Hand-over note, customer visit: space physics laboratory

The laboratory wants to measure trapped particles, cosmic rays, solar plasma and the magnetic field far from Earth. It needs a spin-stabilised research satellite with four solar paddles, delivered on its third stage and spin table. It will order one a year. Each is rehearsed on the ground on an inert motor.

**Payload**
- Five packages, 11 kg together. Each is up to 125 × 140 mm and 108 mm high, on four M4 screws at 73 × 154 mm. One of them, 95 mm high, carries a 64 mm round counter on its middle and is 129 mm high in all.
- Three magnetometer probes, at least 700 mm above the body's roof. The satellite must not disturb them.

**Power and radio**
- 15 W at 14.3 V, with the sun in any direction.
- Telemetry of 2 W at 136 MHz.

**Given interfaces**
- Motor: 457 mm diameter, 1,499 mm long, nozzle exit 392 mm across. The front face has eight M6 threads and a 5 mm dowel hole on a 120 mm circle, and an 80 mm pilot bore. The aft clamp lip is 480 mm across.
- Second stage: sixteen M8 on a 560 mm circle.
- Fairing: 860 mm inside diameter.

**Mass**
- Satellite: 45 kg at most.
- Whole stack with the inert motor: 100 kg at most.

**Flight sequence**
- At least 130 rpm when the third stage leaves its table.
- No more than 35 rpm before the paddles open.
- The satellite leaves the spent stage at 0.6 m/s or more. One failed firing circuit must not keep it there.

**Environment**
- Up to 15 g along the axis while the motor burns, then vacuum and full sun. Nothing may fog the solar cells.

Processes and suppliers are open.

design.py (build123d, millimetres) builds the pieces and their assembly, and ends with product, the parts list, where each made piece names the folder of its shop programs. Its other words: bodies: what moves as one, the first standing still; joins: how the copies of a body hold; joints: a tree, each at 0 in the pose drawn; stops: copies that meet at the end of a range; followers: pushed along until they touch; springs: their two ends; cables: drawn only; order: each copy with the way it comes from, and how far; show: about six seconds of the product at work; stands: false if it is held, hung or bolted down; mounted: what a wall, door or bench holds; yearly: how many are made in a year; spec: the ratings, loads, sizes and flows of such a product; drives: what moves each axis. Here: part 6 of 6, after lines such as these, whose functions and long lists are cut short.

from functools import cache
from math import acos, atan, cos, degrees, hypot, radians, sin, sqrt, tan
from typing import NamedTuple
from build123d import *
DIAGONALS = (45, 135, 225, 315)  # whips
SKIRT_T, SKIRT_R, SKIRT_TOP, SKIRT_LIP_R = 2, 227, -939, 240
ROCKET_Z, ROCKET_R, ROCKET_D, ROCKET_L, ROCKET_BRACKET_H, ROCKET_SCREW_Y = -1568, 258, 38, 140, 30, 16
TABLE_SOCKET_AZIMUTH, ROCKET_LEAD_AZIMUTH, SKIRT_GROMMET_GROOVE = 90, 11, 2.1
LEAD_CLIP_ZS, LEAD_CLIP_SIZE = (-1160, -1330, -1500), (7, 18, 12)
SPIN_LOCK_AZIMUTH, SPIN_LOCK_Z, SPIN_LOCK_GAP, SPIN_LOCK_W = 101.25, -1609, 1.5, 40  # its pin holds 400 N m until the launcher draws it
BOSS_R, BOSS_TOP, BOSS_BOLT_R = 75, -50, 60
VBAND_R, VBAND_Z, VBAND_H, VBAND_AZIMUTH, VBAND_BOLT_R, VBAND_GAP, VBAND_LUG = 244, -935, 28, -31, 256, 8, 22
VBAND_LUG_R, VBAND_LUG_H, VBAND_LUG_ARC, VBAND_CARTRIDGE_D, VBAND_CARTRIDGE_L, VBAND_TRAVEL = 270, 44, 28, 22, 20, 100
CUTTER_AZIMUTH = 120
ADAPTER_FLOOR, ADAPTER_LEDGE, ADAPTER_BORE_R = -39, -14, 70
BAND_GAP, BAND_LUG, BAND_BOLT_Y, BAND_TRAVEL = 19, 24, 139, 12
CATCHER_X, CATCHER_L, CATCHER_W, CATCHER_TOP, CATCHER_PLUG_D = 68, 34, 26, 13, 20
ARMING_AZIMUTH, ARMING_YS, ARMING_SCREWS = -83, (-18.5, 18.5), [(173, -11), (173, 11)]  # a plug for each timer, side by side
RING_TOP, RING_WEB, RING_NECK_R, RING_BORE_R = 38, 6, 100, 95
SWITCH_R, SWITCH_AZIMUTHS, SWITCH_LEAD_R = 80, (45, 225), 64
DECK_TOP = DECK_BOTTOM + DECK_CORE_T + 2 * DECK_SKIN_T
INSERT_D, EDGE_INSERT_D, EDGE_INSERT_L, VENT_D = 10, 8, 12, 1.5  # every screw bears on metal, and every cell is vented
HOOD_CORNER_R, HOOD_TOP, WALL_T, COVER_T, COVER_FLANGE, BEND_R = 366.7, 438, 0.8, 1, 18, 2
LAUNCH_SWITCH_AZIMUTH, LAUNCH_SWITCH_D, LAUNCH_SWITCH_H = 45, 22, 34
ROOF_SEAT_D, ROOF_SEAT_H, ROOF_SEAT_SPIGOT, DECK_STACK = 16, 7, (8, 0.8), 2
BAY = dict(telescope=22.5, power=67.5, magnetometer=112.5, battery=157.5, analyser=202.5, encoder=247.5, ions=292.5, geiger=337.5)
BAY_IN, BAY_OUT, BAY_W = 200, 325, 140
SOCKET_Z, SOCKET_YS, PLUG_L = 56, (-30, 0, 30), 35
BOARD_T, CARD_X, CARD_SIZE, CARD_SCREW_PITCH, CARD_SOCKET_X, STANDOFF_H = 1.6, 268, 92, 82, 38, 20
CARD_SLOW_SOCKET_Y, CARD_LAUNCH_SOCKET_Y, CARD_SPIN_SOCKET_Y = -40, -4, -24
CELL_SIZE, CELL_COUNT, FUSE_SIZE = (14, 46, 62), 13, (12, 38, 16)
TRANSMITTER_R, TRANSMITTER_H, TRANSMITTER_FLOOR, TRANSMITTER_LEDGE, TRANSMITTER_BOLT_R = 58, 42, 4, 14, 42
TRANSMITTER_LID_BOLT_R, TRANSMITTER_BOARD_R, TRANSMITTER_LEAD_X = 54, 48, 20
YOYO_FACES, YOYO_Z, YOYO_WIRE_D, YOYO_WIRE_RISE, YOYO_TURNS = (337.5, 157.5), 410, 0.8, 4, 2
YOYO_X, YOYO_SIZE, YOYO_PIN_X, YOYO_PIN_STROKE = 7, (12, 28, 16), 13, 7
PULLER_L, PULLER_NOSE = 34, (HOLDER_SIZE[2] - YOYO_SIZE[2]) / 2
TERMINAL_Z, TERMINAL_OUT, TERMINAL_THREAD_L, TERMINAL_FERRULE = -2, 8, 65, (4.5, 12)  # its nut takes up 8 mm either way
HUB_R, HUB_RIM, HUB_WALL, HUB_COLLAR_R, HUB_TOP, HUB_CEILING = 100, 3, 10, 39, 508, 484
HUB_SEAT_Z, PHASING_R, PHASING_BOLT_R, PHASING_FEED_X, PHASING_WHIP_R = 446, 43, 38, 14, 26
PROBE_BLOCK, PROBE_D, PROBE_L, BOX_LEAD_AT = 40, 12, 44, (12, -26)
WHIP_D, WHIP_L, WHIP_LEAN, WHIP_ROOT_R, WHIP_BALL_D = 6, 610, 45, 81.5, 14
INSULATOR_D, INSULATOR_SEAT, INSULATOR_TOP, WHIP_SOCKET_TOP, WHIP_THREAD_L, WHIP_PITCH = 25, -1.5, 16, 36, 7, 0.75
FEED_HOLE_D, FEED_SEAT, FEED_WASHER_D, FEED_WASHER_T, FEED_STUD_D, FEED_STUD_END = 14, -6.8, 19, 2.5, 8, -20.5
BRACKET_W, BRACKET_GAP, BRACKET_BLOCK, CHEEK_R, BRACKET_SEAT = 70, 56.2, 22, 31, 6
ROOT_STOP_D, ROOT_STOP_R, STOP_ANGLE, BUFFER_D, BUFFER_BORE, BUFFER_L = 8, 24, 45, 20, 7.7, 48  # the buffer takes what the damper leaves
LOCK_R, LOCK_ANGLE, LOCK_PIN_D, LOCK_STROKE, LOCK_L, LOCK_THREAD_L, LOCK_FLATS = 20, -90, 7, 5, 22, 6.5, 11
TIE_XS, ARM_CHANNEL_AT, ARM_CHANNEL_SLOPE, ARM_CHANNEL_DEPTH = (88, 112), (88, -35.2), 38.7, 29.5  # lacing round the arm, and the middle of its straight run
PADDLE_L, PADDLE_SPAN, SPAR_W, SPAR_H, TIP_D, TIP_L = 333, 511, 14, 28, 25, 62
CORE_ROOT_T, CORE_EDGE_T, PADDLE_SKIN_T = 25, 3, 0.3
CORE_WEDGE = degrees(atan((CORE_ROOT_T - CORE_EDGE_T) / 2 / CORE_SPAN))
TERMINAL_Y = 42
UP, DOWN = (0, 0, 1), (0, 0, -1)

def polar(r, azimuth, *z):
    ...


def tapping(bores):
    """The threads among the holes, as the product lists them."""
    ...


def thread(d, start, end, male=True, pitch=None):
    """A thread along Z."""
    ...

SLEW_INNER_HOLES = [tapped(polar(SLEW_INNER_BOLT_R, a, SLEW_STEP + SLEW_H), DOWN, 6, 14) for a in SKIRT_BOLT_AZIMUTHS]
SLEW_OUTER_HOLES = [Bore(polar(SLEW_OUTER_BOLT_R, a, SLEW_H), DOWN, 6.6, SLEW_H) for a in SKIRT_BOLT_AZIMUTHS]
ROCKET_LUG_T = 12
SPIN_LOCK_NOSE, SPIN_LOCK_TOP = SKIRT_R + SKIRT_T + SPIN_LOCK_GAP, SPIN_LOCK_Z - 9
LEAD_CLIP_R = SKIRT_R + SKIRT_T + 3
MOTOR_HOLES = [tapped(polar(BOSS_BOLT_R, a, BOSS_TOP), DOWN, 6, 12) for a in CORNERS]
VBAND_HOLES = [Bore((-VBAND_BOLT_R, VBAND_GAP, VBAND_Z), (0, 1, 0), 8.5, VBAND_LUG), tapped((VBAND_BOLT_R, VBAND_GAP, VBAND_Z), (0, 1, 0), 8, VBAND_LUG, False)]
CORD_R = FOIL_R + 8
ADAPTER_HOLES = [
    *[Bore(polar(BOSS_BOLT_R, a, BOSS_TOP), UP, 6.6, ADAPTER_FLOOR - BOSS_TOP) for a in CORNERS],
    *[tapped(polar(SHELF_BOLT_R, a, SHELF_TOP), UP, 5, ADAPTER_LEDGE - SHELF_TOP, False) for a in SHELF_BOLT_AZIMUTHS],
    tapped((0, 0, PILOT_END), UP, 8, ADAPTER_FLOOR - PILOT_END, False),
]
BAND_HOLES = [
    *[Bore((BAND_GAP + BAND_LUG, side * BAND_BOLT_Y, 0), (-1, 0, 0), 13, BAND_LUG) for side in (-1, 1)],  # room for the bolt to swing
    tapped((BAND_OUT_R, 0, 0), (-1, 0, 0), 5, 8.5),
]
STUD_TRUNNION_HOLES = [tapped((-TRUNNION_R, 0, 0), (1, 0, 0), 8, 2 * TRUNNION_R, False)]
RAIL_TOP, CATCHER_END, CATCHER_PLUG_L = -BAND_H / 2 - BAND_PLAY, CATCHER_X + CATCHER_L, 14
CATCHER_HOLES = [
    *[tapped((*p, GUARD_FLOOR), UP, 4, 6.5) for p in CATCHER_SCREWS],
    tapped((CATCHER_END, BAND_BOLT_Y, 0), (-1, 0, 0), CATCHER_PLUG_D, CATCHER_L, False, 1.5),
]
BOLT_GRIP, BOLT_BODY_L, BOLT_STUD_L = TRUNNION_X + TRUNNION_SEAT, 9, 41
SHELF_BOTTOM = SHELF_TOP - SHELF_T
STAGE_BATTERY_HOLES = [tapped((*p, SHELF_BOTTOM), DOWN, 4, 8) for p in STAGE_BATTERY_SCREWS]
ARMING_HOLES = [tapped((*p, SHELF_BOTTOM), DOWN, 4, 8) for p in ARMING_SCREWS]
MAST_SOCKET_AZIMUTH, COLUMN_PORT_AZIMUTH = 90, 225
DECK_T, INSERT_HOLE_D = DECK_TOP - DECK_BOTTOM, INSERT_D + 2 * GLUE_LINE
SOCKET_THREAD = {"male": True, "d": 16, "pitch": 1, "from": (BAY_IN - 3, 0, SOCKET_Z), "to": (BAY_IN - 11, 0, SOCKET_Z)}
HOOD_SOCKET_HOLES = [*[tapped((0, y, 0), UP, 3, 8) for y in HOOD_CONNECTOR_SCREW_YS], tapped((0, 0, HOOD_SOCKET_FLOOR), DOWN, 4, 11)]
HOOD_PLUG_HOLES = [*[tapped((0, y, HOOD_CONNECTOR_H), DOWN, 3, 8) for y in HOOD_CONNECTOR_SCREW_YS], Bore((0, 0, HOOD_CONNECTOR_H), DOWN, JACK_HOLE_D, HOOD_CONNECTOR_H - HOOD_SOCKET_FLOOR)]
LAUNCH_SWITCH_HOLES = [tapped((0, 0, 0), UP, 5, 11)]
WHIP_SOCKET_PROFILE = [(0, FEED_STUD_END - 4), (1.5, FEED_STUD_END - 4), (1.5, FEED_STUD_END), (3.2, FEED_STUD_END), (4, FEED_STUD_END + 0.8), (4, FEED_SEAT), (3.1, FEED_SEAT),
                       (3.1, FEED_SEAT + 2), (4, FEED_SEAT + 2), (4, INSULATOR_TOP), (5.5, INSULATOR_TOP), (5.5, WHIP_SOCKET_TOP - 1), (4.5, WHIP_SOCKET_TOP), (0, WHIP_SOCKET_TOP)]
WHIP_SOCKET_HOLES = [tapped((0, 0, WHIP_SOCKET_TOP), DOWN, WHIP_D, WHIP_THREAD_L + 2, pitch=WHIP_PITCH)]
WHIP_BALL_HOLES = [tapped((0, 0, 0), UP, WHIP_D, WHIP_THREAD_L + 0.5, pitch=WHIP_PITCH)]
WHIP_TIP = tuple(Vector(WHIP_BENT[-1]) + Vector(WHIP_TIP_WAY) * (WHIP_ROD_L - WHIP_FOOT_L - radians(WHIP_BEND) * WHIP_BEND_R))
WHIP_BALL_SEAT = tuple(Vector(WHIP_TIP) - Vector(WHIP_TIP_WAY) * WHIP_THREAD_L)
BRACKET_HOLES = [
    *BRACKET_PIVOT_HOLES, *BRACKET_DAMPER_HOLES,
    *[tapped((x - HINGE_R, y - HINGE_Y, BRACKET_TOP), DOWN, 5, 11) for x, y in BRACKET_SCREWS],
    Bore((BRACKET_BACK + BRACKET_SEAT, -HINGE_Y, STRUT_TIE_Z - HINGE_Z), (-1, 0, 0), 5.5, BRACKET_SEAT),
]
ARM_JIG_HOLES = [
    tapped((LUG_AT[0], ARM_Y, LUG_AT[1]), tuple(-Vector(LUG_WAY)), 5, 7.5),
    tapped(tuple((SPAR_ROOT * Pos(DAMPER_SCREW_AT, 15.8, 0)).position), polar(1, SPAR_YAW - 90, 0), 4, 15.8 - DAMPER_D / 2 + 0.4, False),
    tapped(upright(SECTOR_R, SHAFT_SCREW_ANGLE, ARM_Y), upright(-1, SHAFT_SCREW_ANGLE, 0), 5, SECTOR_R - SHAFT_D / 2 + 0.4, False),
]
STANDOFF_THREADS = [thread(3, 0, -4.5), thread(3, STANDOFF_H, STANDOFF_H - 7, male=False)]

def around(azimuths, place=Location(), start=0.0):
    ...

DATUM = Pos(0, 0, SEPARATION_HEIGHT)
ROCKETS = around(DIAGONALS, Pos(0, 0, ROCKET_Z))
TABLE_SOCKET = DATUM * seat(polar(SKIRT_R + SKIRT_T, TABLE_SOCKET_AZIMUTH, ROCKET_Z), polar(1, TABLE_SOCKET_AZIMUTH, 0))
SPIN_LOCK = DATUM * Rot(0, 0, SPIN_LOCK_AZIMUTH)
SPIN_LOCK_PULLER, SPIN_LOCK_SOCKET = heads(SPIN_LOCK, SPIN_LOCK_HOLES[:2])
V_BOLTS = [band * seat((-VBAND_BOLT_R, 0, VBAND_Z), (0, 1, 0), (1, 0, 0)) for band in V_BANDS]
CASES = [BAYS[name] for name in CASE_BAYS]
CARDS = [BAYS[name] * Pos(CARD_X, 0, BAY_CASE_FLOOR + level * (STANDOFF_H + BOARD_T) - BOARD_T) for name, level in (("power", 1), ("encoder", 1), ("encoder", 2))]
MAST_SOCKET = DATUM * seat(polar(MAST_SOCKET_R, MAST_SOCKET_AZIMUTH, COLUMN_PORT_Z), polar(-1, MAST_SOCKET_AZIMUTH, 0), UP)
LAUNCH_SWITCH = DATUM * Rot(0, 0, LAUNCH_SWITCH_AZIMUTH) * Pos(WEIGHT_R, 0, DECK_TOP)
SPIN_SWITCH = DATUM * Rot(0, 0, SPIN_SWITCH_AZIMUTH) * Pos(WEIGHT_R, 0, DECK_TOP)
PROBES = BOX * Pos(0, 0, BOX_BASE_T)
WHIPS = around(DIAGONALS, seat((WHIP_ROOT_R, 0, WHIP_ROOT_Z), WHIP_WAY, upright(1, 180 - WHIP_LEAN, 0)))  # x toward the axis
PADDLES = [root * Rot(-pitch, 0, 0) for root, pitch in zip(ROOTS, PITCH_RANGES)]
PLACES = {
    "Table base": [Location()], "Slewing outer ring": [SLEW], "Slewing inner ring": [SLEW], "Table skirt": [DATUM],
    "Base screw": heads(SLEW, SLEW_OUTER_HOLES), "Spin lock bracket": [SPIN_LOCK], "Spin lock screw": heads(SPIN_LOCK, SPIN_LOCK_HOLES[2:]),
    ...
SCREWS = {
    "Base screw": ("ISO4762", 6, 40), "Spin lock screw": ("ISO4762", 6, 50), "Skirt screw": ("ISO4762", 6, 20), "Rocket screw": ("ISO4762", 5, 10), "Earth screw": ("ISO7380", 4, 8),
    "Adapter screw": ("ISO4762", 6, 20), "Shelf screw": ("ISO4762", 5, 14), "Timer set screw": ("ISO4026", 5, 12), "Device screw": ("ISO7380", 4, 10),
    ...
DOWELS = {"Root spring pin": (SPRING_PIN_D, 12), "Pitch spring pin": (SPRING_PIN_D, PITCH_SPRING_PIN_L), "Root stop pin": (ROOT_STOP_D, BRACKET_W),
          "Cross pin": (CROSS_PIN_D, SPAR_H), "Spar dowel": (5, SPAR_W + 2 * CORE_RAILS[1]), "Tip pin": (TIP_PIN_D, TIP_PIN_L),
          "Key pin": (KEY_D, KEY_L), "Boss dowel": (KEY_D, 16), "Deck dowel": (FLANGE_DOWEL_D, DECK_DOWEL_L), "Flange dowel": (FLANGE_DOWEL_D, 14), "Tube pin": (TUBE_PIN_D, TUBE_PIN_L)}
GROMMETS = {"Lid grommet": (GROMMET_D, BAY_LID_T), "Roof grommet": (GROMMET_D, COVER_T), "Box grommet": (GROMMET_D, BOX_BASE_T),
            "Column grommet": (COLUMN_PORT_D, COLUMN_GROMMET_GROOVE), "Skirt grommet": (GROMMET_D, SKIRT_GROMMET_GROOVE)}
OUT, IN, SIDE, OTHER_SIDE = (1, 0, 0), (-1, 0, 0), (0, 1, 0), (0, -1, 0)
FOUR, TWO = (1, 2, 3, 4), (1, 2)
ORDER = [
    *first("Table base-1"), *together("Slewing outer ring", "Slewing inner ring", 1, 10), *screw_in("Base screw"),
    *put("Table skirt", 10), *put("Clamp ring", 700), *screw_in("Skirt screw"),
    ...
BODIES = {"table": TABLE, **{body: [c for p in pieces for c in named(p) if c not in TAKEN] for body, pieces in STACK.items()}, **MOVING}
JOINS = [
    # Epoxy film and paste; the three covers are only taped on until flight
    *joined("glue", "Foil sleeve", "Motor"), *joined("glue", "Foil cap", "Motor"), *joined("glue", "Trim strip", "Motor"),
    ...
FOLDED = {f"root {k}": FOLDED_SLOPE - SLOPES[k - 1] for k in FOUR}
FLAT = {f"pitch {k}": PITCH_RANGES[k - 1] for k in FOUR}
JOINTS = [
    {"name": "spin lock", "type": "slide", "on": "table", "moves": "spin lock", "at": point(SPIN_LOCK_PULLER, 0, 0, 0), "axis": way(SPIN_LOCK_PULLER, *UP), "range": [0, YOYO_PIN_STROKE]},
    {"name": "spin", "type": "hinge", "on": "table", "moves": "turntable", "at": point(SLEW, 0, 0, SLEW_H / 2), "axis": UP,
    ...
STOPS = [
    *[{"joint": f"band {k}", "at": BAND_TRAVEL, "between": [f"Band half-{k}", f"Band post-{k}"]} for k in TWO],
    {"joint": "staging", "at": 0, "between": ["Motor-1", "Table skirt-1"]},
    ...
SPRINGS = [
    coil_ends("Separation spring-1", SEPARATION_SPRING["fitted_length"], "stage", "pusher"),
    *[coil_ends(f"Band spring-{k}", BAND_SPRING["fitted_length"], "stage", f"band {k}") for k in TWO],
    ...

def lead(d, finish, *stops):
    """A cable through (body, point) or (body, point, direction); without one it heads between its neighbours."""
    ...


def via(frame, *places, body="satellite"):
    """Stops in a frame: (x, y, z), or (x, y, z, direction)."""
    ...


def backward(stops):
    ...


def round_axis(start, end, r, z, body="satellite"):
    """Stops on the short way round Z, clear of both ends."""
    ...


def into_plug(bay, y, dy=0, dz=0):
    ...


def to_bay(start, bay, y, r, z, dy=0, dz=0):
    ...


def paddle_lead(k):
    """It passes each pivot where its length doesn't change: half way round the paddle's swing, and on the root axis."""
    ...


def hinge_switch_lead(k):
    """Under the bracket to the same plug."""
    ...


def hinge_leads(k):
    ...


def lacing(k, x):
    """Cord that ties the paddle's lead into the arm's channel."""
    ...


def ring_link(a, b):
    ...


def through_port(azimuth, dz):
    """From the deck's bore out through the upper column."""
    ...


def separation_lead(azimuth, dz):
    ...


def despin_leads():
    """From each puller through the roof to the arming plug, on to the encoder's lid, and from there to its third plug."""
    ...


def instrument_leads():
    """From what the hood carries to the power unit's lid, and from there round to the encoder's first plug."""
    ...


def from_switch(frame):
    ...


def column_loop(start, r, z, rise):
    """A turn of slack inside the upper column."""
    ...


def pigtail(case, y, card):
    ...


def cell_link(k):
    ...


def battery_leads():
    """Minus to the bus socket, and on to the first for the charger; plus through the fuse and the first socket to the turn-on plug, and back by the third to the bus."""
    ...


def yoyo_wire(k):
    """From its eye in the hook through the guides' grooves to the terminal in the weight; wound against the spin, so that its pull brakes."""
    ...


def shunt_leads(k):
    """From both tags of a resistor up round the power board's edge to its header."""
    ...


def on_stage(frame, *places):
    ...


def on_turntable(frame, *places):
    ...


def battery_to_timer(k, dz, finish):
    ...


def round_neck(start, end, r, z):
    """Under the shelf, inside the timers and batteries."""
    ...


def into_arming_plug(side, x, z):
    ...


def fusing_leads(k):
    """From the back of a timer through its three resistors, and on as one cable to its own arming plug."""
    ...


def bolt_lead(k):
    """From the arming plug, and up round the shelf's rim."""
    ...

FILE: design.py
def through_skirt(k, dz, rise=0.0):
    """In through the k-th grommet, and round the skirt's inside to the socket."""
    hole = DIAGONALS[k - 1] + ROCKET_LEAD_AZIMUTH
    return [*on_turntable(DATUM, *[(*polar(SKIRT_R + out, hole, ROCKET_Z + rise), polar(-1, hole, 0)) for out in (8, -8)]),
            *round_axis(hole, TABLE_SOCKET_AZIMUTH, SKIRT_R - 16, ROCKET_Z + 1.5 * dz, "turntable"), *on_turntable(TABLE_SOCKET * Pos(0, 0, -9), (0, dz, -10, UP), (0, dz, 0, UP))]


def rocket_lead(k):
    return lead(2, "red rubber", *on_turntable(ROCKETS[k - 1], (ROCKET_R, ROCKET_LUG_T / 2, 0, SIDE), (ROCKET_R - 2, 32, 0)), *through_skirt(k, (-4, -2, 2, 4)[k - 1], -1))


def v_bolt_lead(k):
    """Down the skirt, with a bight that lets the half fly off."""
    hole = DIAGONALS[2 * k - 1] + ROCKET_LEAD_AZIMUTH
    end = VBAND_GAP + VBAND_LUG + VBAND_CARTRIDGE_L
    return lead(2, "red rubber", *via(V_BOLTS[k - 1], (0, 0, end, UP), (-4, 12, end + 10), body=f"v band {k}"),
                *on_turntable(DATUM, *[polar(SKIRT_R + 22, hole + a, VBAND_Z - down) for a, down in ((-2, 50), (-16, 100), (-4, 125), (10, 150), (3, 190))],
                              *[(*polar(LEAD_CLIP_R, hole, z + end), DOWN) for z in LEAD_CLIP_ZS for end in (8, -8)], polar(SKIRT_R + 18, hole, ROCKET_Z + 20)),
                *through_skirt(2 * k, 2 * k - 3, 1))

def field_leads(k):
    """On each face of a paddle: a jumper over the spar, and a lead round the root edge to the terminal."""
    frame, body, top = PADDLES[k - 1], f"paddle {k}", CORE_ROOT_T / 2 + PADDLE_SKIN_T + 1
    edge = top - (TERMINAL_Y - SPAR_W / 2) * tan(radians(CORE_WEDGE))
    return [wire for side in (1, -1) for wire in (
        lead(1.2, "#c9807c rubber", *via(frame, (5, -11, side * top), (5, -6, side * (SPAR_H / 2 + 1)), (5, 6, side * (SPAR_H / 2 + 1)), (5, 11, side * top), body=body)),
        lead(1.2, "#c9807c rubber", *via(frame, (5, TERMINAL_Y, side * edge, IN), (0, TERMINAL_Y, side * edge, IN), (-3.5, TERMINAL_Y, side * 6, (0, 0, -side)), body=body)))]


TRANSMITTER_TOP = RING_TOP + TRANSMITTER_H
TRANSMITTER_BOARD_TOP = RING_TOP + TRANSMITTER_LEDGE + BOARD_T
ARMING = around([ARMING_AZIMUTH])[0]  # between the two plugs
CABLES = [
    *[paddle_lead(k) for k in FOUR], *[hinge_switch_lead(k) for k in FOUR], *[wire for k in FOUR for wire in hinge_leads(k) + field_leads(k)],
    *[lacing(k, x) for k in FOUR for x in TIE_XS], *despin_leads(), *[yoyo_wire(k) for k in TWO], *instrument_leads(), *[wire for k in TWO for wire in shunt_leads(k)],
    *[ring_link(a, b) for a, b in zip(BAY, [*BAY][1:] + [*BAY][:1])],
    *[separation_lead(a, dz) for a, dz in zip(SWITCH_AZIMUTHS, (-5, 5))],
    *[pigtail(CASES[0], y, CARDS[0]) for y in SOCKET_YS], *[pigtail(CASES[1], y, card) for y, card in zip(SOCKET_YS, (CARDS[1], CARDS[1], CARDS[2]))],
    lead(2, "white rubber", *via(CASES[1], (BAY_IN + 9, SOCKET_YS[0] - 4, SOCKET_Z, OUT), (BAY_IN + 17, SOCKET_YS[0] - 3, SOCKET_Z - 9, DOWN)),
         *via(CARDS[1], (-CARD_SOCKET_X, SOCKET_YS[0] - 3, 15, OUT), (-8, CARD_SLOW_SOCKET_Y + 2, 15), (0, CARD_SLOW_SOCKET_Y, BOARD_T, DOWN))),
    *[lead(1.2, "white rubber", *via(CASES[1], (BAY_IN + 9, y, SOCKET_Z + 3, OUT)), *via(CARDS[2], (-CARD_SOCKET_X - 6, (y + header) / 2, 16), (-CARD_SOCKET_X, header, BOARD_T, DOWN)))
      for y, header in zip(SOCKET_YS, (CARD_SPIN_SOCKET_Y, CARD_LAUNCH_SOCKET_Y))],
    lead(2, "red rubber", *via(CARDS[1], (CARD_SOCKET_X, 0, BOARD_T, UP), (CARD_SOCKET_X + 6, 0, 12, OUT)),
         *via(CARDS[2], (CARD_SIZE / 2 + 4, 0, 0, UP), (CARD_SOCKET_X + 6, 0, 14, IN), (CARD_SOCKET_X, 0, BOARD_T, DOWN))),
    *[cell_link(k) for k in range(CELL_COUNT - 1)], *battery_leads(),
    lead(2, "white rubber", *from_switch(LAUNCH_SWITCH), *to_bay(LAUNCH_SWITCH_AZIMUTH, "encoder", SOCKET_YS[1], 104, 345, 0, -5)),
    lead(2, "white rubber", *from_switch(SPIN_SWITCH), *into_plug("encoder", SOCKET_YS[0], -5, 3)),
    lead(4, "#d8d2c0 fabric", *via(DATUM, (-TRANSMITTER_LEAD_X, 0, TRANSMITTER_BOARD_TOP, UP), (-TRANSMITTER_LEAD_X, 0, TRANSMITTER_TOP + 10, UP), (-12, -8, DECK_TOP + 10, UP)),
         *through_port(COLUMN_PORT_AZIMUTH, 0), *into_plug("encoder", SOCKET_YS[0])),
    lead(4, "#8a5a3a rubber", *via(DATUM, (TRANSMITTER_LEAD_X, 0, TRANSMITTER_BOARD_TOP, UP), (TRANSMITTER_LEAD_X, 0, TRANSMITTER_TOP + 10, UP), (14, 6, DECK_TOP + 6, UP)),
         *column_loop(60, 56, 330, 24), *via(DATUM, (36, 14, 385), (PHASING_FEED_X, 0, HOOD_TOP, UP), (PHASING_FEED_X, 0, HUB_CEILING - BOARD_T, UP))),
    *[lead(2, "#8a5a3a rubber", *via(DATUM * Rot(0, 0, a), (PHASING_WHIP_R, 0, HUB_CEILING - BOARD_T, DOWN), (34, 0, 456), (52, 0, 442, OUT)), *via(whip, (0, 0, WHIP_SOCKET_PROFILE[0][1])))
      for a, whip in zip(DIAGONALS, WHIPS)],
    lead(3, "#d8d2c0 fabric", *via(PROBES, (BOX_LEAD_AT[0], -3, PROBE_BLOCK, UP), (BOX_LEAD_AT[0], -14, PROBE_BLOCK + 11, OTHER_SIDE), (*BOX_LEAD_AT, PROBE_BLOCK, DOWN), (*BOX_LEAD_AT, -30, DOWN)),
         *via(DATUM, (0, 0, HUB_TOP + 20, DOWN), (0, 0, HOOD_TOP - 4, DOWN), (14, -24, 420)), *column_loop(0, 56, 414, -18), *via(MAST_SOCKET, (0, 0, PLUG_L + 30, DOWN), (0, 0, PLUG_L, DOWN))),
    lead(3, "#d8d2c0 fabric", *via(MAST_SOCKET, (0, 0, -9, DOWN), (0, 0, -24, DOWN)), *into_plug("magnetometer", 0, 0, 5.5)),
    # Stage wiring
    *[battery_to_timer(k, dz, finish) for k in TWO for dz, finish in ((3, "red rubber"), (-3, "black rubber"))],
    *[wire for k in TWO for wire in (*fusing_leads(k), bolt_lead(k))],
    lead(2, "white rubber", *backward(into_arming_plug(1, 176, -51)), *round_neck(ARMING_AZIMUTH + 40, CUTTER_AZIMUTH - 55, 102, -62),
         *on_stage(DATUM, polar(165, CUTTER_AZIMUTH - 28, -100), polar(222, CUTTER_AZIMUTH - 6, -160), (*polar(CORD_R, CUTTER_AZIMUTH, -200), DOWN)),
         *on_stage(PLACES["Cord cutter"][0], (CORD_R, 0, 56, DOWN))),
    lead(3, "white rubber", *on_stage(ARMING, (164, ARMING_YS[0], -43, IN), (150, 0, -43, SIDE), (164, ARMING_YS[1], -43, OUT))),  # the link between the arming plugs
    *[lead(2, "white fabric", *on_stage(ARMING, (178, y, SHELF_BOTTOM - 26, DOWN), (176, y + 3, -90), (160, y + 3, -112))) for y in ARMING_YS],  # the arming plugs' lanyards
    lead(3, "white fabric", *on_stage(PLACES["Cord cutter"][0], (CORD_R, 0, 0, SIDE), (CORD_R, 12, 0, SIDE)),  # the cut hold-down cord
         *on_stage(PLACES["Cord guide"][1], (CORD_R, -14, 0, SIDE), (CORD_R, 14, 0, SIDE), (CORD_R - 3, 44, -50, DOWN))),
    *[rocket_lead(k) for k in FOUR], *[v_bolt_lead(k) for k in TWO],
    lead(2, "red rubber", *via(SPIN_LOCK_PULLER, (0, 0, PULLER_L, UP), body="table"), *via(SPIN_LOCK, (282, -22, SPIN_LOCK_Z), (278, -38, SPIN_LOCK_TOP - 4, DOWN), body="table"),
         *via(SPIN_LOCK_SOCKET, (0, 0, -SPIN_LOCK_W - 4, UP), (0, 0, -9, UP), body="table")),
]


def made(piece, material, finish, **more):
    return {piece: {"folder": piece.lower().replace(" ", "_"), "material": material, "finish": finish, **more}}


def bought(piece, name, finish, material, grams, threads=()):
    return {piece: {"bought": name, "finish": finish, "material": material, "grams": grams, **({"threads": list(threads)} if threads else {})}}


SHEET, BAR, STRONG, STAINLESS = "aluminium 5052-H32", "aluminium 6061-T6", "aluminium 7075-T6", "stainless steel 303"
BLACK, CREAM, BRIGHT = "#10161f paint", "#e6dccb paint", "aluminium"
SOCKET = ("keyed circular panel socket M16, 19 pins, 5 A", "nickel", "brass", 14, [thread(16, 0, -6, pitch=0.75), thread(16, 3, 11, pitch=1)])
PLUG = ("keyed circular cable plug M16, 19 contacts, 5 A", "nickel", "aluminium", 18, [thread(16, 3, 11, False, 1)])
ORDNANCE_SOCKET = ("shielded ordnance panel socket M12, two keys, 8 recessed contacts, 5 A", "nickel", "brass", 12, [thread(16, 0, -6, pitch=0.75), thread(12, 3, 11, pitch=1)])
ORDNANCE_PLUG = ("shielded ordnance cable plug M12, two keys, 8 contacts, 5 A", "nickel", "aluminium", 12, [thread(12, 3, 11, False, 1)])
SHORTING_PLUG = ("ordnance shorting plug M12, two keys, 8 contacts", "nickel", "aluminium", 6, ORDNANCE_PLUG[-1])
PANEL_NUT = ("panel nut M16 x 0.75, 19 across flats", "nickel", "brass", 3, [thread(16, 0, 3, False, 0.75)])
SLEWING_RING = "wire-race slewing ring bearing 408 x 512 x 28, aluminium rings"
EXPLOSIVE_BOLT = "explosive separation bolt M8 x 77, notched, two 1 ohm bridges, 5 A"
DELAY_BOLT = "explosive separation bolt M8 x 60, notched, 2 s delay, 1 ohm bridge, 5 A"
DAMPER = "sealed rotary damper 12 x 14, 0.6 N m s/rad, 0.6 N m"
ROOT_DAMPER = "sealed rotary vane damper 26 x 18, flanged, 1.5 N m s/rad, 4 N m"
PIN_PULLER = "cartridge pin puller actuator, 4 mm pin, 7 mm stroke, 200 N, 1 ohm bridge"
PULLER_CASE, PULLER_PIN = (PIN_PULLER, "stainless steel", "steel", 32, [thread(8, 0, 0.5 - PULLER_NOSE, pitch=1)]), (PIN_PULLER, "stainless steel", "steel", 4)

PIECES = {
    **made("Table base", BAR, "#2b2f2c paint"), **made("Table skirt", SHEET, "#3a3d35 paint"), **made("Clamp ring", BAR, BRIGHT), **made("Rocket bracket", BAR, BRIGHT),
    **bought("Slewing outer ring", SLEWING_RING, "steel", "aluminium", 3100, tapping(SLEW_OUTER_HOLES)),
    **bought("Slewing inner ring", SLEWING_RING, "steel", "aluminium", 2600, tapping(SLEW_INNER_HOLES)),
    **bought("Spin rocket", "solid spin rocket, 70 N for 1 s", "stainless steel", "steel", 300, [thread(12, 0, -ROCKET_LUG_T)]),  # four give this stack's 4.6 kg m2 150 rpm; a loaded stage takes 150 N
    **bought("Table socket", *ORDNANCE_SOCKET), **bought("Table socket nut", *PANEL_NUT), **bought("Table plug", *SHORTING_PLUG),
    **bought("Lead clip", "adhesive cable clip for a 2 mm lead", "black plastic", "plastic", 1.5),
    **made("Spin lock bracket", BAR, BRIGHT), **bought("Spin lock socket", *ORDNANCE_SOCKET), **bought("Spin lock plug", *SHORTING_PLUG),
    **bought("Spin lock puller", *PULLER_CASE), **bought("Spin lock pin", *PULLER_PIN),
    **bought("Motor", "X-248 solid rocket motor, 457 x 1499, inert case with nozzle", "#ddd2bb plastic", "glass fibre laminate", 27000, tapping(MOTOR_HOLES)),
    **bought("V band", "Marman V-band clamp 480, half", "stainless steel", "aluminium", 600, tapping(VBAND_HOLES)), **made("Trim strip", SHEET, "#b9b4aa paint"),
    **bought("V band bolt head", DELAY_BOLT, "#e2d6cb paint", "steel", 55), **bought("V band bolt stud", DELAY_BOLT, "stainless steel", "steel", 12, [thread(8, -3, -VBAND_GAP - VBAND_LUG)]),
    **made("Foil sleeve", "aluminium 1050-H14", "polished aluminium"), **made("Foil cap", "aluminium 1050-H14", "polished aluminium"),
    **made("Rest pad", SHEET, "#77737a paint"), **made("Rest block", BAR, "#26262d paint"), **made("Rest gusset", SHEET, "#26262d paint"), **made("Cord guide", BAR, "#3b3438 paint"),
    **bought("Cord cutter", "explosive cord cutter for 3 mm nylon, two 1 ohm bridges", "stainless steel", "steel", 45),
    **made("Adapter", BAR, CREAM, threads=tapping(ADAPTER_HOLES)), **made("Shelf", SHEET, CREAM), **made("Band guard", SHEET, CREAM), **made("Timer cradle", BAR, CREAM),
    **bought("Timer", "clockwork sequence timer, started by acceleration, with firing contacts, 50 mm", "stainless steel", "aluminium", 260),
    **bought("Stage battery", "silver-zinc pyrotechnic battery 18 V 0.8 Ah, 25 A pulse, 0.2 ohm", "#9a9aa0 paint", "aluminium", 420, tapping(STAGE_BATTERY_HOLES)),
    **bought("Fusing resistor", "fusible wire-wound resistor 0.68 ohm 3 W, ceramic case", "#e2d6cb plastic", "ceramic", 3),
    **bought("Arming plug", "safe and arm plug with receptacle, 12 pins", "#d8603c plastic", "plastic", 26, tapping(ARMING_HOLES)),
    **made("Band post", BAR, BRIGHT), **made("Bolt catcher", BAR, CREAM, threads=tapping(CATCHER_HOLES)), **made("Band half", STRONG, BRIGHT, threads=tapping(BAND_HOLES)),
    **bought("Catcher plug", "screw plug DIN 908 M20 x 1.5, aluminium", BRIGHT, "aluminium", 15, [thread(CATCHER_PLUG_D, 0, -CATCHER_PLUG_L, pitch=1.5)]),
    **made("Band rod", STAINLESS, "stainless steel", threads=[thread(5, -1.3, -7.5)]), **made("Band spring", "stainless steel 304", "stainless steel"),
    **made("Head trunnion", STAINLESS, "stainless steel"), **made("Stud trunnion", STAINLESS, "stainless steel", threads=tapping(STUD_TRUNNION_HOLES)),
    **bought("Explosive bolt head", EXPLOSIVE_BOLT, "#7c3038 paint", "steel", 26),
    **bought("Explosive bolt stud", EXPLOSIVE_BOLT, "#7c3038 paint", "steel", 15, [thread(8, -20, -BOLT_STUD_L)]),
    **made("Separation spring", "stainless steel 304", "stainless steel"), **made("Pusher", BAR, BRIGHT), **made("Pusher nose", "phosphor bronze", "bronze"),
    **made("Pusher bolt", STAINLESS, "stainless steel", threads=[thread(8, ADAPTER_FLOOR - 2, BOSS_TOP + 0.5)]),
    **made("Deck core", "phenolic laminate", "#b08a4a plastic"), **made("Deck skin", "phenolic laminate", "#4a4d50 plastic"), **made("Deck sleeve", BAR, BRIGHT),
    **made("Bay insert", BAR, BRIGHT, threads=[thread(4, 0, DECK_T, False)]), **made("Edge insert", BAR, BRIGHT, threads=[thread(3, 0, EDGE_INSERT_L, False)]),
    **made("Column flange", BAR, BRIGHT), **made("Lower column", BAR, BRIGHT), **made("Upper column", BAR, BRIGHT), **made("Strut", BAR, BRIGHT),
    **made("Rim band", SHEET, "#1b2230 paint"), **made("Cone", SHEET, "#c6c3be paint"), **made("Cone collar", SHEET, "#c6c3be paint"), **made("Separation ring", BAR, BRIGHT),
    **made("Left balance weight", "brass C360", "brass"), **made("Right balance weight", "brass C360", "brass"),
    **made("Trim weight", "brass C260", "brass"), **made("Roof seat", BAR, BRIGHT, threads=[thread(4, -ROOF_SEAT_H, ROOF_SEAT_SPIGOT[1], False)]),
    **bought("Launch switch", "latching acceleration switch, 12 g, 28 V 1 A", "stainless steel", "aluminium", 35, tapping(LAUNCH_SWITCH_HOLES)),
    **bought("Spin switch", "radial acceleration switch, 4 g, self-resetting, 28 V 1 A", "stainless steel", "aluminium", 35, tapping(LAUNCH_SWITCH_HOLES)),
    **bought("Cosmic ray telescope", "cosmic-ray counter telescope package, 12 V 1.4 W", "gold", "aluminium", 2800, [SOCKET_THREAD]),
    **bought("Magnetometer electronics", "three-axis fluxgate magnetometer electronics, 12 V 0.6 W", "gold", "aluminium", 1600, [SOCKET_THREAD]),
    **bought("Plasma analyser", "electrostatic proton analyser package, 12 V 0.4 W", "#55585e paint", "aluminium", 3000, [SOCKET_THREAD]),
    **bought("Ion electron detector", "phosphor ion-electron detector package, 12 V 0.5 W", "gold", "aluminium", 1300, [SOCKET_THREAD]),
    **bought("Geiger package", "three directional thin-window Geiger tubes with supply, 12 V 0.8 W", "gold", "aluminium", 2400, [SOCKET_THREAD]),
    **bought("Omni counter", "omnidirectional Geiger tube in shield, with its own supply and rate meter, 12 V 0.1 W, 0 to 5 V out", "stainless steel", "aluminium", 140),
    **bought("Aspect sensor", "photoelectric slit aspect sensor, 12 V 0.05 W, 0 to 5 V out", "black paint", "aluminium", 110),
    **bought("Side test cells", "solar cell damage patch, 4 groups of 10 cells", "#16294a plastic", "glass", 40),
    **bought("Top test cells", "solar cell damage patch, 3 groups of 10 cells", "#16294a plastic", "glass", 28),
    **bought("Fluxgate probe", "saturable-core magnetometer probe 12 x 42, 500 nT", "#a06a3a plastic", "plastic", 30),
    **made("Bay case", BAR, BRIGHT), **made("Bay lid", SHEET, BRIGHT), **made("Transmitter case", BAR, BRIGHT), **made("Transmitter lid", SHEET, BRIGHT),
    **{name: piece for board in ("Power", "Encoder", "Programmer", "Transmitter", "Phasing") for name, piece in made(f"{board} board", "FR4", "green").items()},
    **bought("Socket", *SOCKET), **bought("Plug", *PLUG), **bought("Mast socket", *SOCKET), **bought("Mast socket nut", *PANEL_NUT), **bought("Mast plug", *PLUG),
    **bought("Hinge socket", "keyed circular socket M8 for potting, 4 pins, 3 A", "nickel", "aluminium", 5, [thread(8, 2, 9, pitch=1)]),
    **bought("Hinge plug", "keyed circular cable plug M8, 4 contacts, 3 A", "nickel", "aluminium", 5, [thread(8, 2, 9, False, 1)]),
    **bought("Hood socket", "rack-and-panel socket with floating insert and M4 centre nut, 19 pins, 5 A", "#55585e plastic", "aluminium", 24, tapping(HOOD_SOCKET_HOLES)),
    **bought("Hood plug", "rack-and-panel plug for a centre jackscrew, 19 contacts, 5 A", "#55585e plastic", "aluminium", 20, tapping(HOOD_PLUG_HOLES)),
    **bought("Jack washer", "heavy washer 4.3 x 12 x 1.6, DIN 7349", "stainless steel", "stainless steel 304", 1.2),
    **bought("Firing socket", *ORDNANCE_SOCKET), **bought("Firing plug", *ORDNANCE_PLUG), **bought("Despin socket", *ORDNANCE_SOCKET), **bought("Despin socket nut", *PANEL_NUT),
    **bought("Despin arming plug", "ordnance arming plug M12, two keys, 8 contacts, 5 A", *SHORTING_PLUG[1:]),
    **bought("Shunt resistor", "aluminium-housed resistor 33 ohm 25 W", "gold", "aluminium", 14),
    **bought("Turn on socket", *SOCKET), **bought("Turn on socket nut", *PANEL_NUT), **bought("Turn on plug", "keyed circular bridging plug M16, 5 A", "nickel", "aluminium", 8, PLUG[-1]),
    **{name: piece for grommet, (hole, wall) in GROMMETS.items()
       for name, piece in bought(grommet, f"snap-in cable grommet, hole {hole}, wall {wall}", "black rubber", "silicone", hole / 20).items()},
    **bought("Standoff", "male-female hexagon standoff M3 x 20 + 4.5, brass", "brass", "brass", 4, STANDOFF_THREADS),
    **bought("Cell", "sealed rechargeable silver-cadmium cell 1.1 V 4 Ah", "#d9cfa8 plastic", "plastic", 110),
    **bought("Battery fuse", "sealed fuse 5 A 32 V with solder posts", "black plastic", "plastic", 10),
    **bought("Separation switch", "sealed plunger switch, M5 stud, 28 V 1 A", "stainless steel", "aluminium", 18, [thread(5, 0, -5.5)]),
    **bought("Hinge switch", "ball plunger switch M10 x 1, 28 V 1 A", "#20242a paint", "aluminium", 9, [thread(10, 0, 0.5 - LOCK_THREAD_L, pitch=1)]),
    **made("Top cover", SHEET, BLACK), **made("Front wall", SHEET, BLACK), **made("Rear wall", SHEET, BLACK), **made("Wire guide", BAR, "#3b3f46 paint"),
    **made("Port bezel", BAR, BRIGHT), **made("Ion cover", "ABS", "#e2d6cb plastic"), **made("Geiger cover", "ABS", "#e2d6cb plastic"), **made("Edge cover", "ABS", "#e2d6cb plastic"),
    **made("Yoyo holder", BAR, BRIGHT), **made("Yoyo weight", "brass C360", "nickel"),
    **made("Release hook", "stainless steel 304", "stainless steel"), **made("Take up spring", "stainless steel 304", "stainless steel"),
    **bought("Wire terminal", f"threaded swage terminal M3 x {TERMINAL_THREAD_L} for {YOYO_WIRE_D} mm wire", "stainless steel", "stainless steel 316", 4.5, [thread(3, 0, -TERMINAL_THREAD_L)]),
    **bought("Pin puller", *PULLER_CASE), **bought("Despin pin", *PULLER_PIN),
    **made("Antenna hub", BAR, BRIGHT), **made("Boom", BAR, "#1c1f27 paint"),
    **made("Box base", BAR, BRIGHT), **made("Sensor box", BAR, "#8b8f94 paint"), **made("Probe block", "phenolic laminate", "#8a5a3a plastic"),
    **made("Whip insulator", "acetal (POM)", "white plastic"), **made("Whip washer", "acetal (POM)", "white plastic"),
    **made("Whip socket", "brass C360", "nickel", threads=[thread(FEED_STUD_D, FEED_SEAT, FEED_STUD_END), *tapping(WHIP_SOCKET_HOLES)]),
    **made("Whip", STRONG, "#17171c paint", threads=[thread(WHIP_D, 0, WHIP_THREAD_L, pitch=WHIP_PITCH), {**thread(WHIP_D, 0, 0, pitch=WHIP_PITCH), "from": WHIP_TIP, "to": WHIP_BALL_SEAT}]),
    **made("Whip ball", BAR, "#17171c paint", threads=tapping(WHIP_BALL_HOLES)),
    **made("Hinge bracket", STRONG, BRIGHT, threads=tapping(BRACKET_HOLES)), **made("Arm", STRONG, "#ebe3d2 paint", threads=tapping(ARM_JIG_HOLES)),
    **made("Arm lug", STRONG, "#d9b4b0 paint", threads=[thread(5, -1.3, -6.5)]), **made("Bush", "phosphor bronze", "bronze"),
    **made("Hinge shaft", STRONG, BRIGHT), **made("Cheek bush", "phosphor bronze", "bronze"), **made("Spring sleeve", "acetal (POM)", "white plastic"),
    **made("Hinge spring", "stainless spring steel 301", "stainless steel"), **made("Pitch spring", "stainless spring steel 301", "stainless steel"),
    **bought("Pitch damper", DAMPER, "stainless steel", "aluminium", 4), **bought("Damper rotor", DAMPER, "stainless steel", "aluminium", 2),
    **bought("Root damper", ROOT_DAMPER, "#20242a paint", "aluminium", 22), **bought("Root damper rotor", ROOT_DAMPER, "stainless steel", "titanium", 8),
    **bought("Stop buffer", f"polyurethane buffer bush {BUFFER_D} x {BUFFER_L}, tight on an {ROOT_STOP_D} mm pin, 90 Shore A", "#b5534f rubber", "TPU", 15),
    **made("Lock housing", STRONG, "#20242a paint", threads=[thread(10, -1.6, -LOCK_THREAD_L, pitch=1)]),
    **made("Lock pin", "phosphor bronze", "bronze", threads=[thread(3, LOCK_L + 1.3, LOCK_L + 6)]),
    **made("Lock spring", "stainless steel 304", "stainless steel"), **made("Lock knob", BAR, "#20242a paint", threads=[thread(3, 0, 8, False)]),
    **made("Pitch stop pin", STAINLESS, "stainless steel"), **made("Spar fitting", STRONG, BRIGHT), **made("Spar", BAR, "#d9d5cf paint"), **made("Spar tip", BAR, "#d9d5cf paint"),
    **made("Paddle core", "phenolic laminate", "#c98b8b plastic"), **made("Paddle skin", SHEET, "#c9ccd2 paint"),
    **bought("Cell field", "shingled silicon solar module, 384 cells 10 x 20 under glass, 20 V 0.35 A", "#0f2442 plastic", "glass", 120),
    **bought("Paddle terminal", "potted terminal block with blocking diodes, 4 ways", "#b5534f plastic", "plastic", 5),
    **{piece: {"bought": f"{standard} M{d}x{length}", "finish": "stainless steel"} for piece, (standard, d, length) in SCREWS.items()},
    **{piece: {"bought": f"ISO2338 {d}x{length}", "finish": "stainless steel"} for piece, (d, length) in DOWELS.items() if piece != "Root stop pin"},
    **bought("Root stop pin", f"titanium dowel pin {ROOT_STOP_D} m6 x {BRACKET_W}, grade 5", "stainless steel", "titanium Ti-6Al-4V", 16),
    **{piece: {"bought": name, "finish": "stainless steel"} for name, pieces in (
        ("ISO7040 M8", ("Whip nut",)), ("ISO10511 M3", ("Take up nut",)), ("ISO4032 M3", ("Collar nut", "Bezel nut")), ("ISO4032 M4", ("Earth nut",)),
        ("ISO7089 M8", ("Band washer",)), ("ISO7089 M3", ("Take up washer",)), ("DIN6799 8", ("Spar clip",))) for piece in pieces},
}


def every(joint, value, units=FOUR):
    return {f"{joint} {k}": value for k in units}

product = {
    "name": "Energetic particles satellite with four solar paddles, on its third stage",
    "yearly": 1,
    "pieces": PIECES,
    "bodies": BODIES,
    "joins": JOINS,
    "joints": JOINTS,
    "stops": STOPS,
    "followers": [{"joint": "pusher", "between": ["Pusher nose-1", "Separation ring-1"], "toward": 1}],
    "springs": SPRINGS,
    "drives": [{"joint": joint, "by": by, "rated": 200, "peak": 400, "speed": 1000}
               for joint, by in [("spin lock", ["Spin lock puller-1", "Spin lock pin-1"]), *[(f"despin pin {k}", [f"Pin puller-{k}", f"Despin pin-{k}"]) for k in TWO]]],
    "cables": CABLES,
    "order": ORDER,
    "stands": False,
    "mounted": ["Table base-1"],
    "show": [
        {"move": {**every("lock", LOCK_STROKE), **FLAT}, "seconds": 0.5},  # stowing for launch
        {"move": FOLDED, "seconds": 0.8},
        {"move": {"spin lock": YOYO_PIN_STROKE}, "seconds": 0.1},
        {"move": {"spin": 300}, "seconds": 1},  # spin-up
        {"move": {"spin": 360, **every("v band", VBAND_TRAVEL, TWO)}, "seconds": 0.2, "steady": True},  # the lower bolts fire
        {"move": {"spin": 540, "staging": 640}, "seconds": 0.6, "steady": True},
        {"move": {"spin": 570, **every("despin pin", YOYO_PIN_STROKE, TWO)}, "seconds": 0.1, "steady": True},
        {"move": {"spin": 680, **every("yoyo", 200, TWO)}, "seconds": 0.5, "steady": True},  # despin
        {"move": {"spin": 730, **{root: folded + 30 for root, folded in FOLDED.items()}, **{pitch: flat - 15 for pitch, flat in FLAT.items()}}, "seconds": 0.5, "steady": True},  # the cord is cut
        {"move": {"spin": 780, **every("root", 0), **{pitch: flat - 30 for pitch, flat in FLAT.items()}}, "seconds": 0.6, "steady": True},
        {"move": {"spin": 820, **every("lock", 0), **every("pitch", 0)}, "seconds": 0.6, "steady": True},
        {"move": {"spin": 830, **every("band", BAND_TRAVEL, TWO)}, "seconds": 0.2, "steady": True},  # the upper bolts fire
        {"move": {"spin": 890, "separation": 300}, "seconds": 1, "steady": True},
    ],
    # 40.4 kg of satellite; the inert motor (27 kg), adapter (6 kg) and spin table (17 kg) are estimates
    "spec": {"grams": 90400, "volts": 14.3, "watts": 15},
}
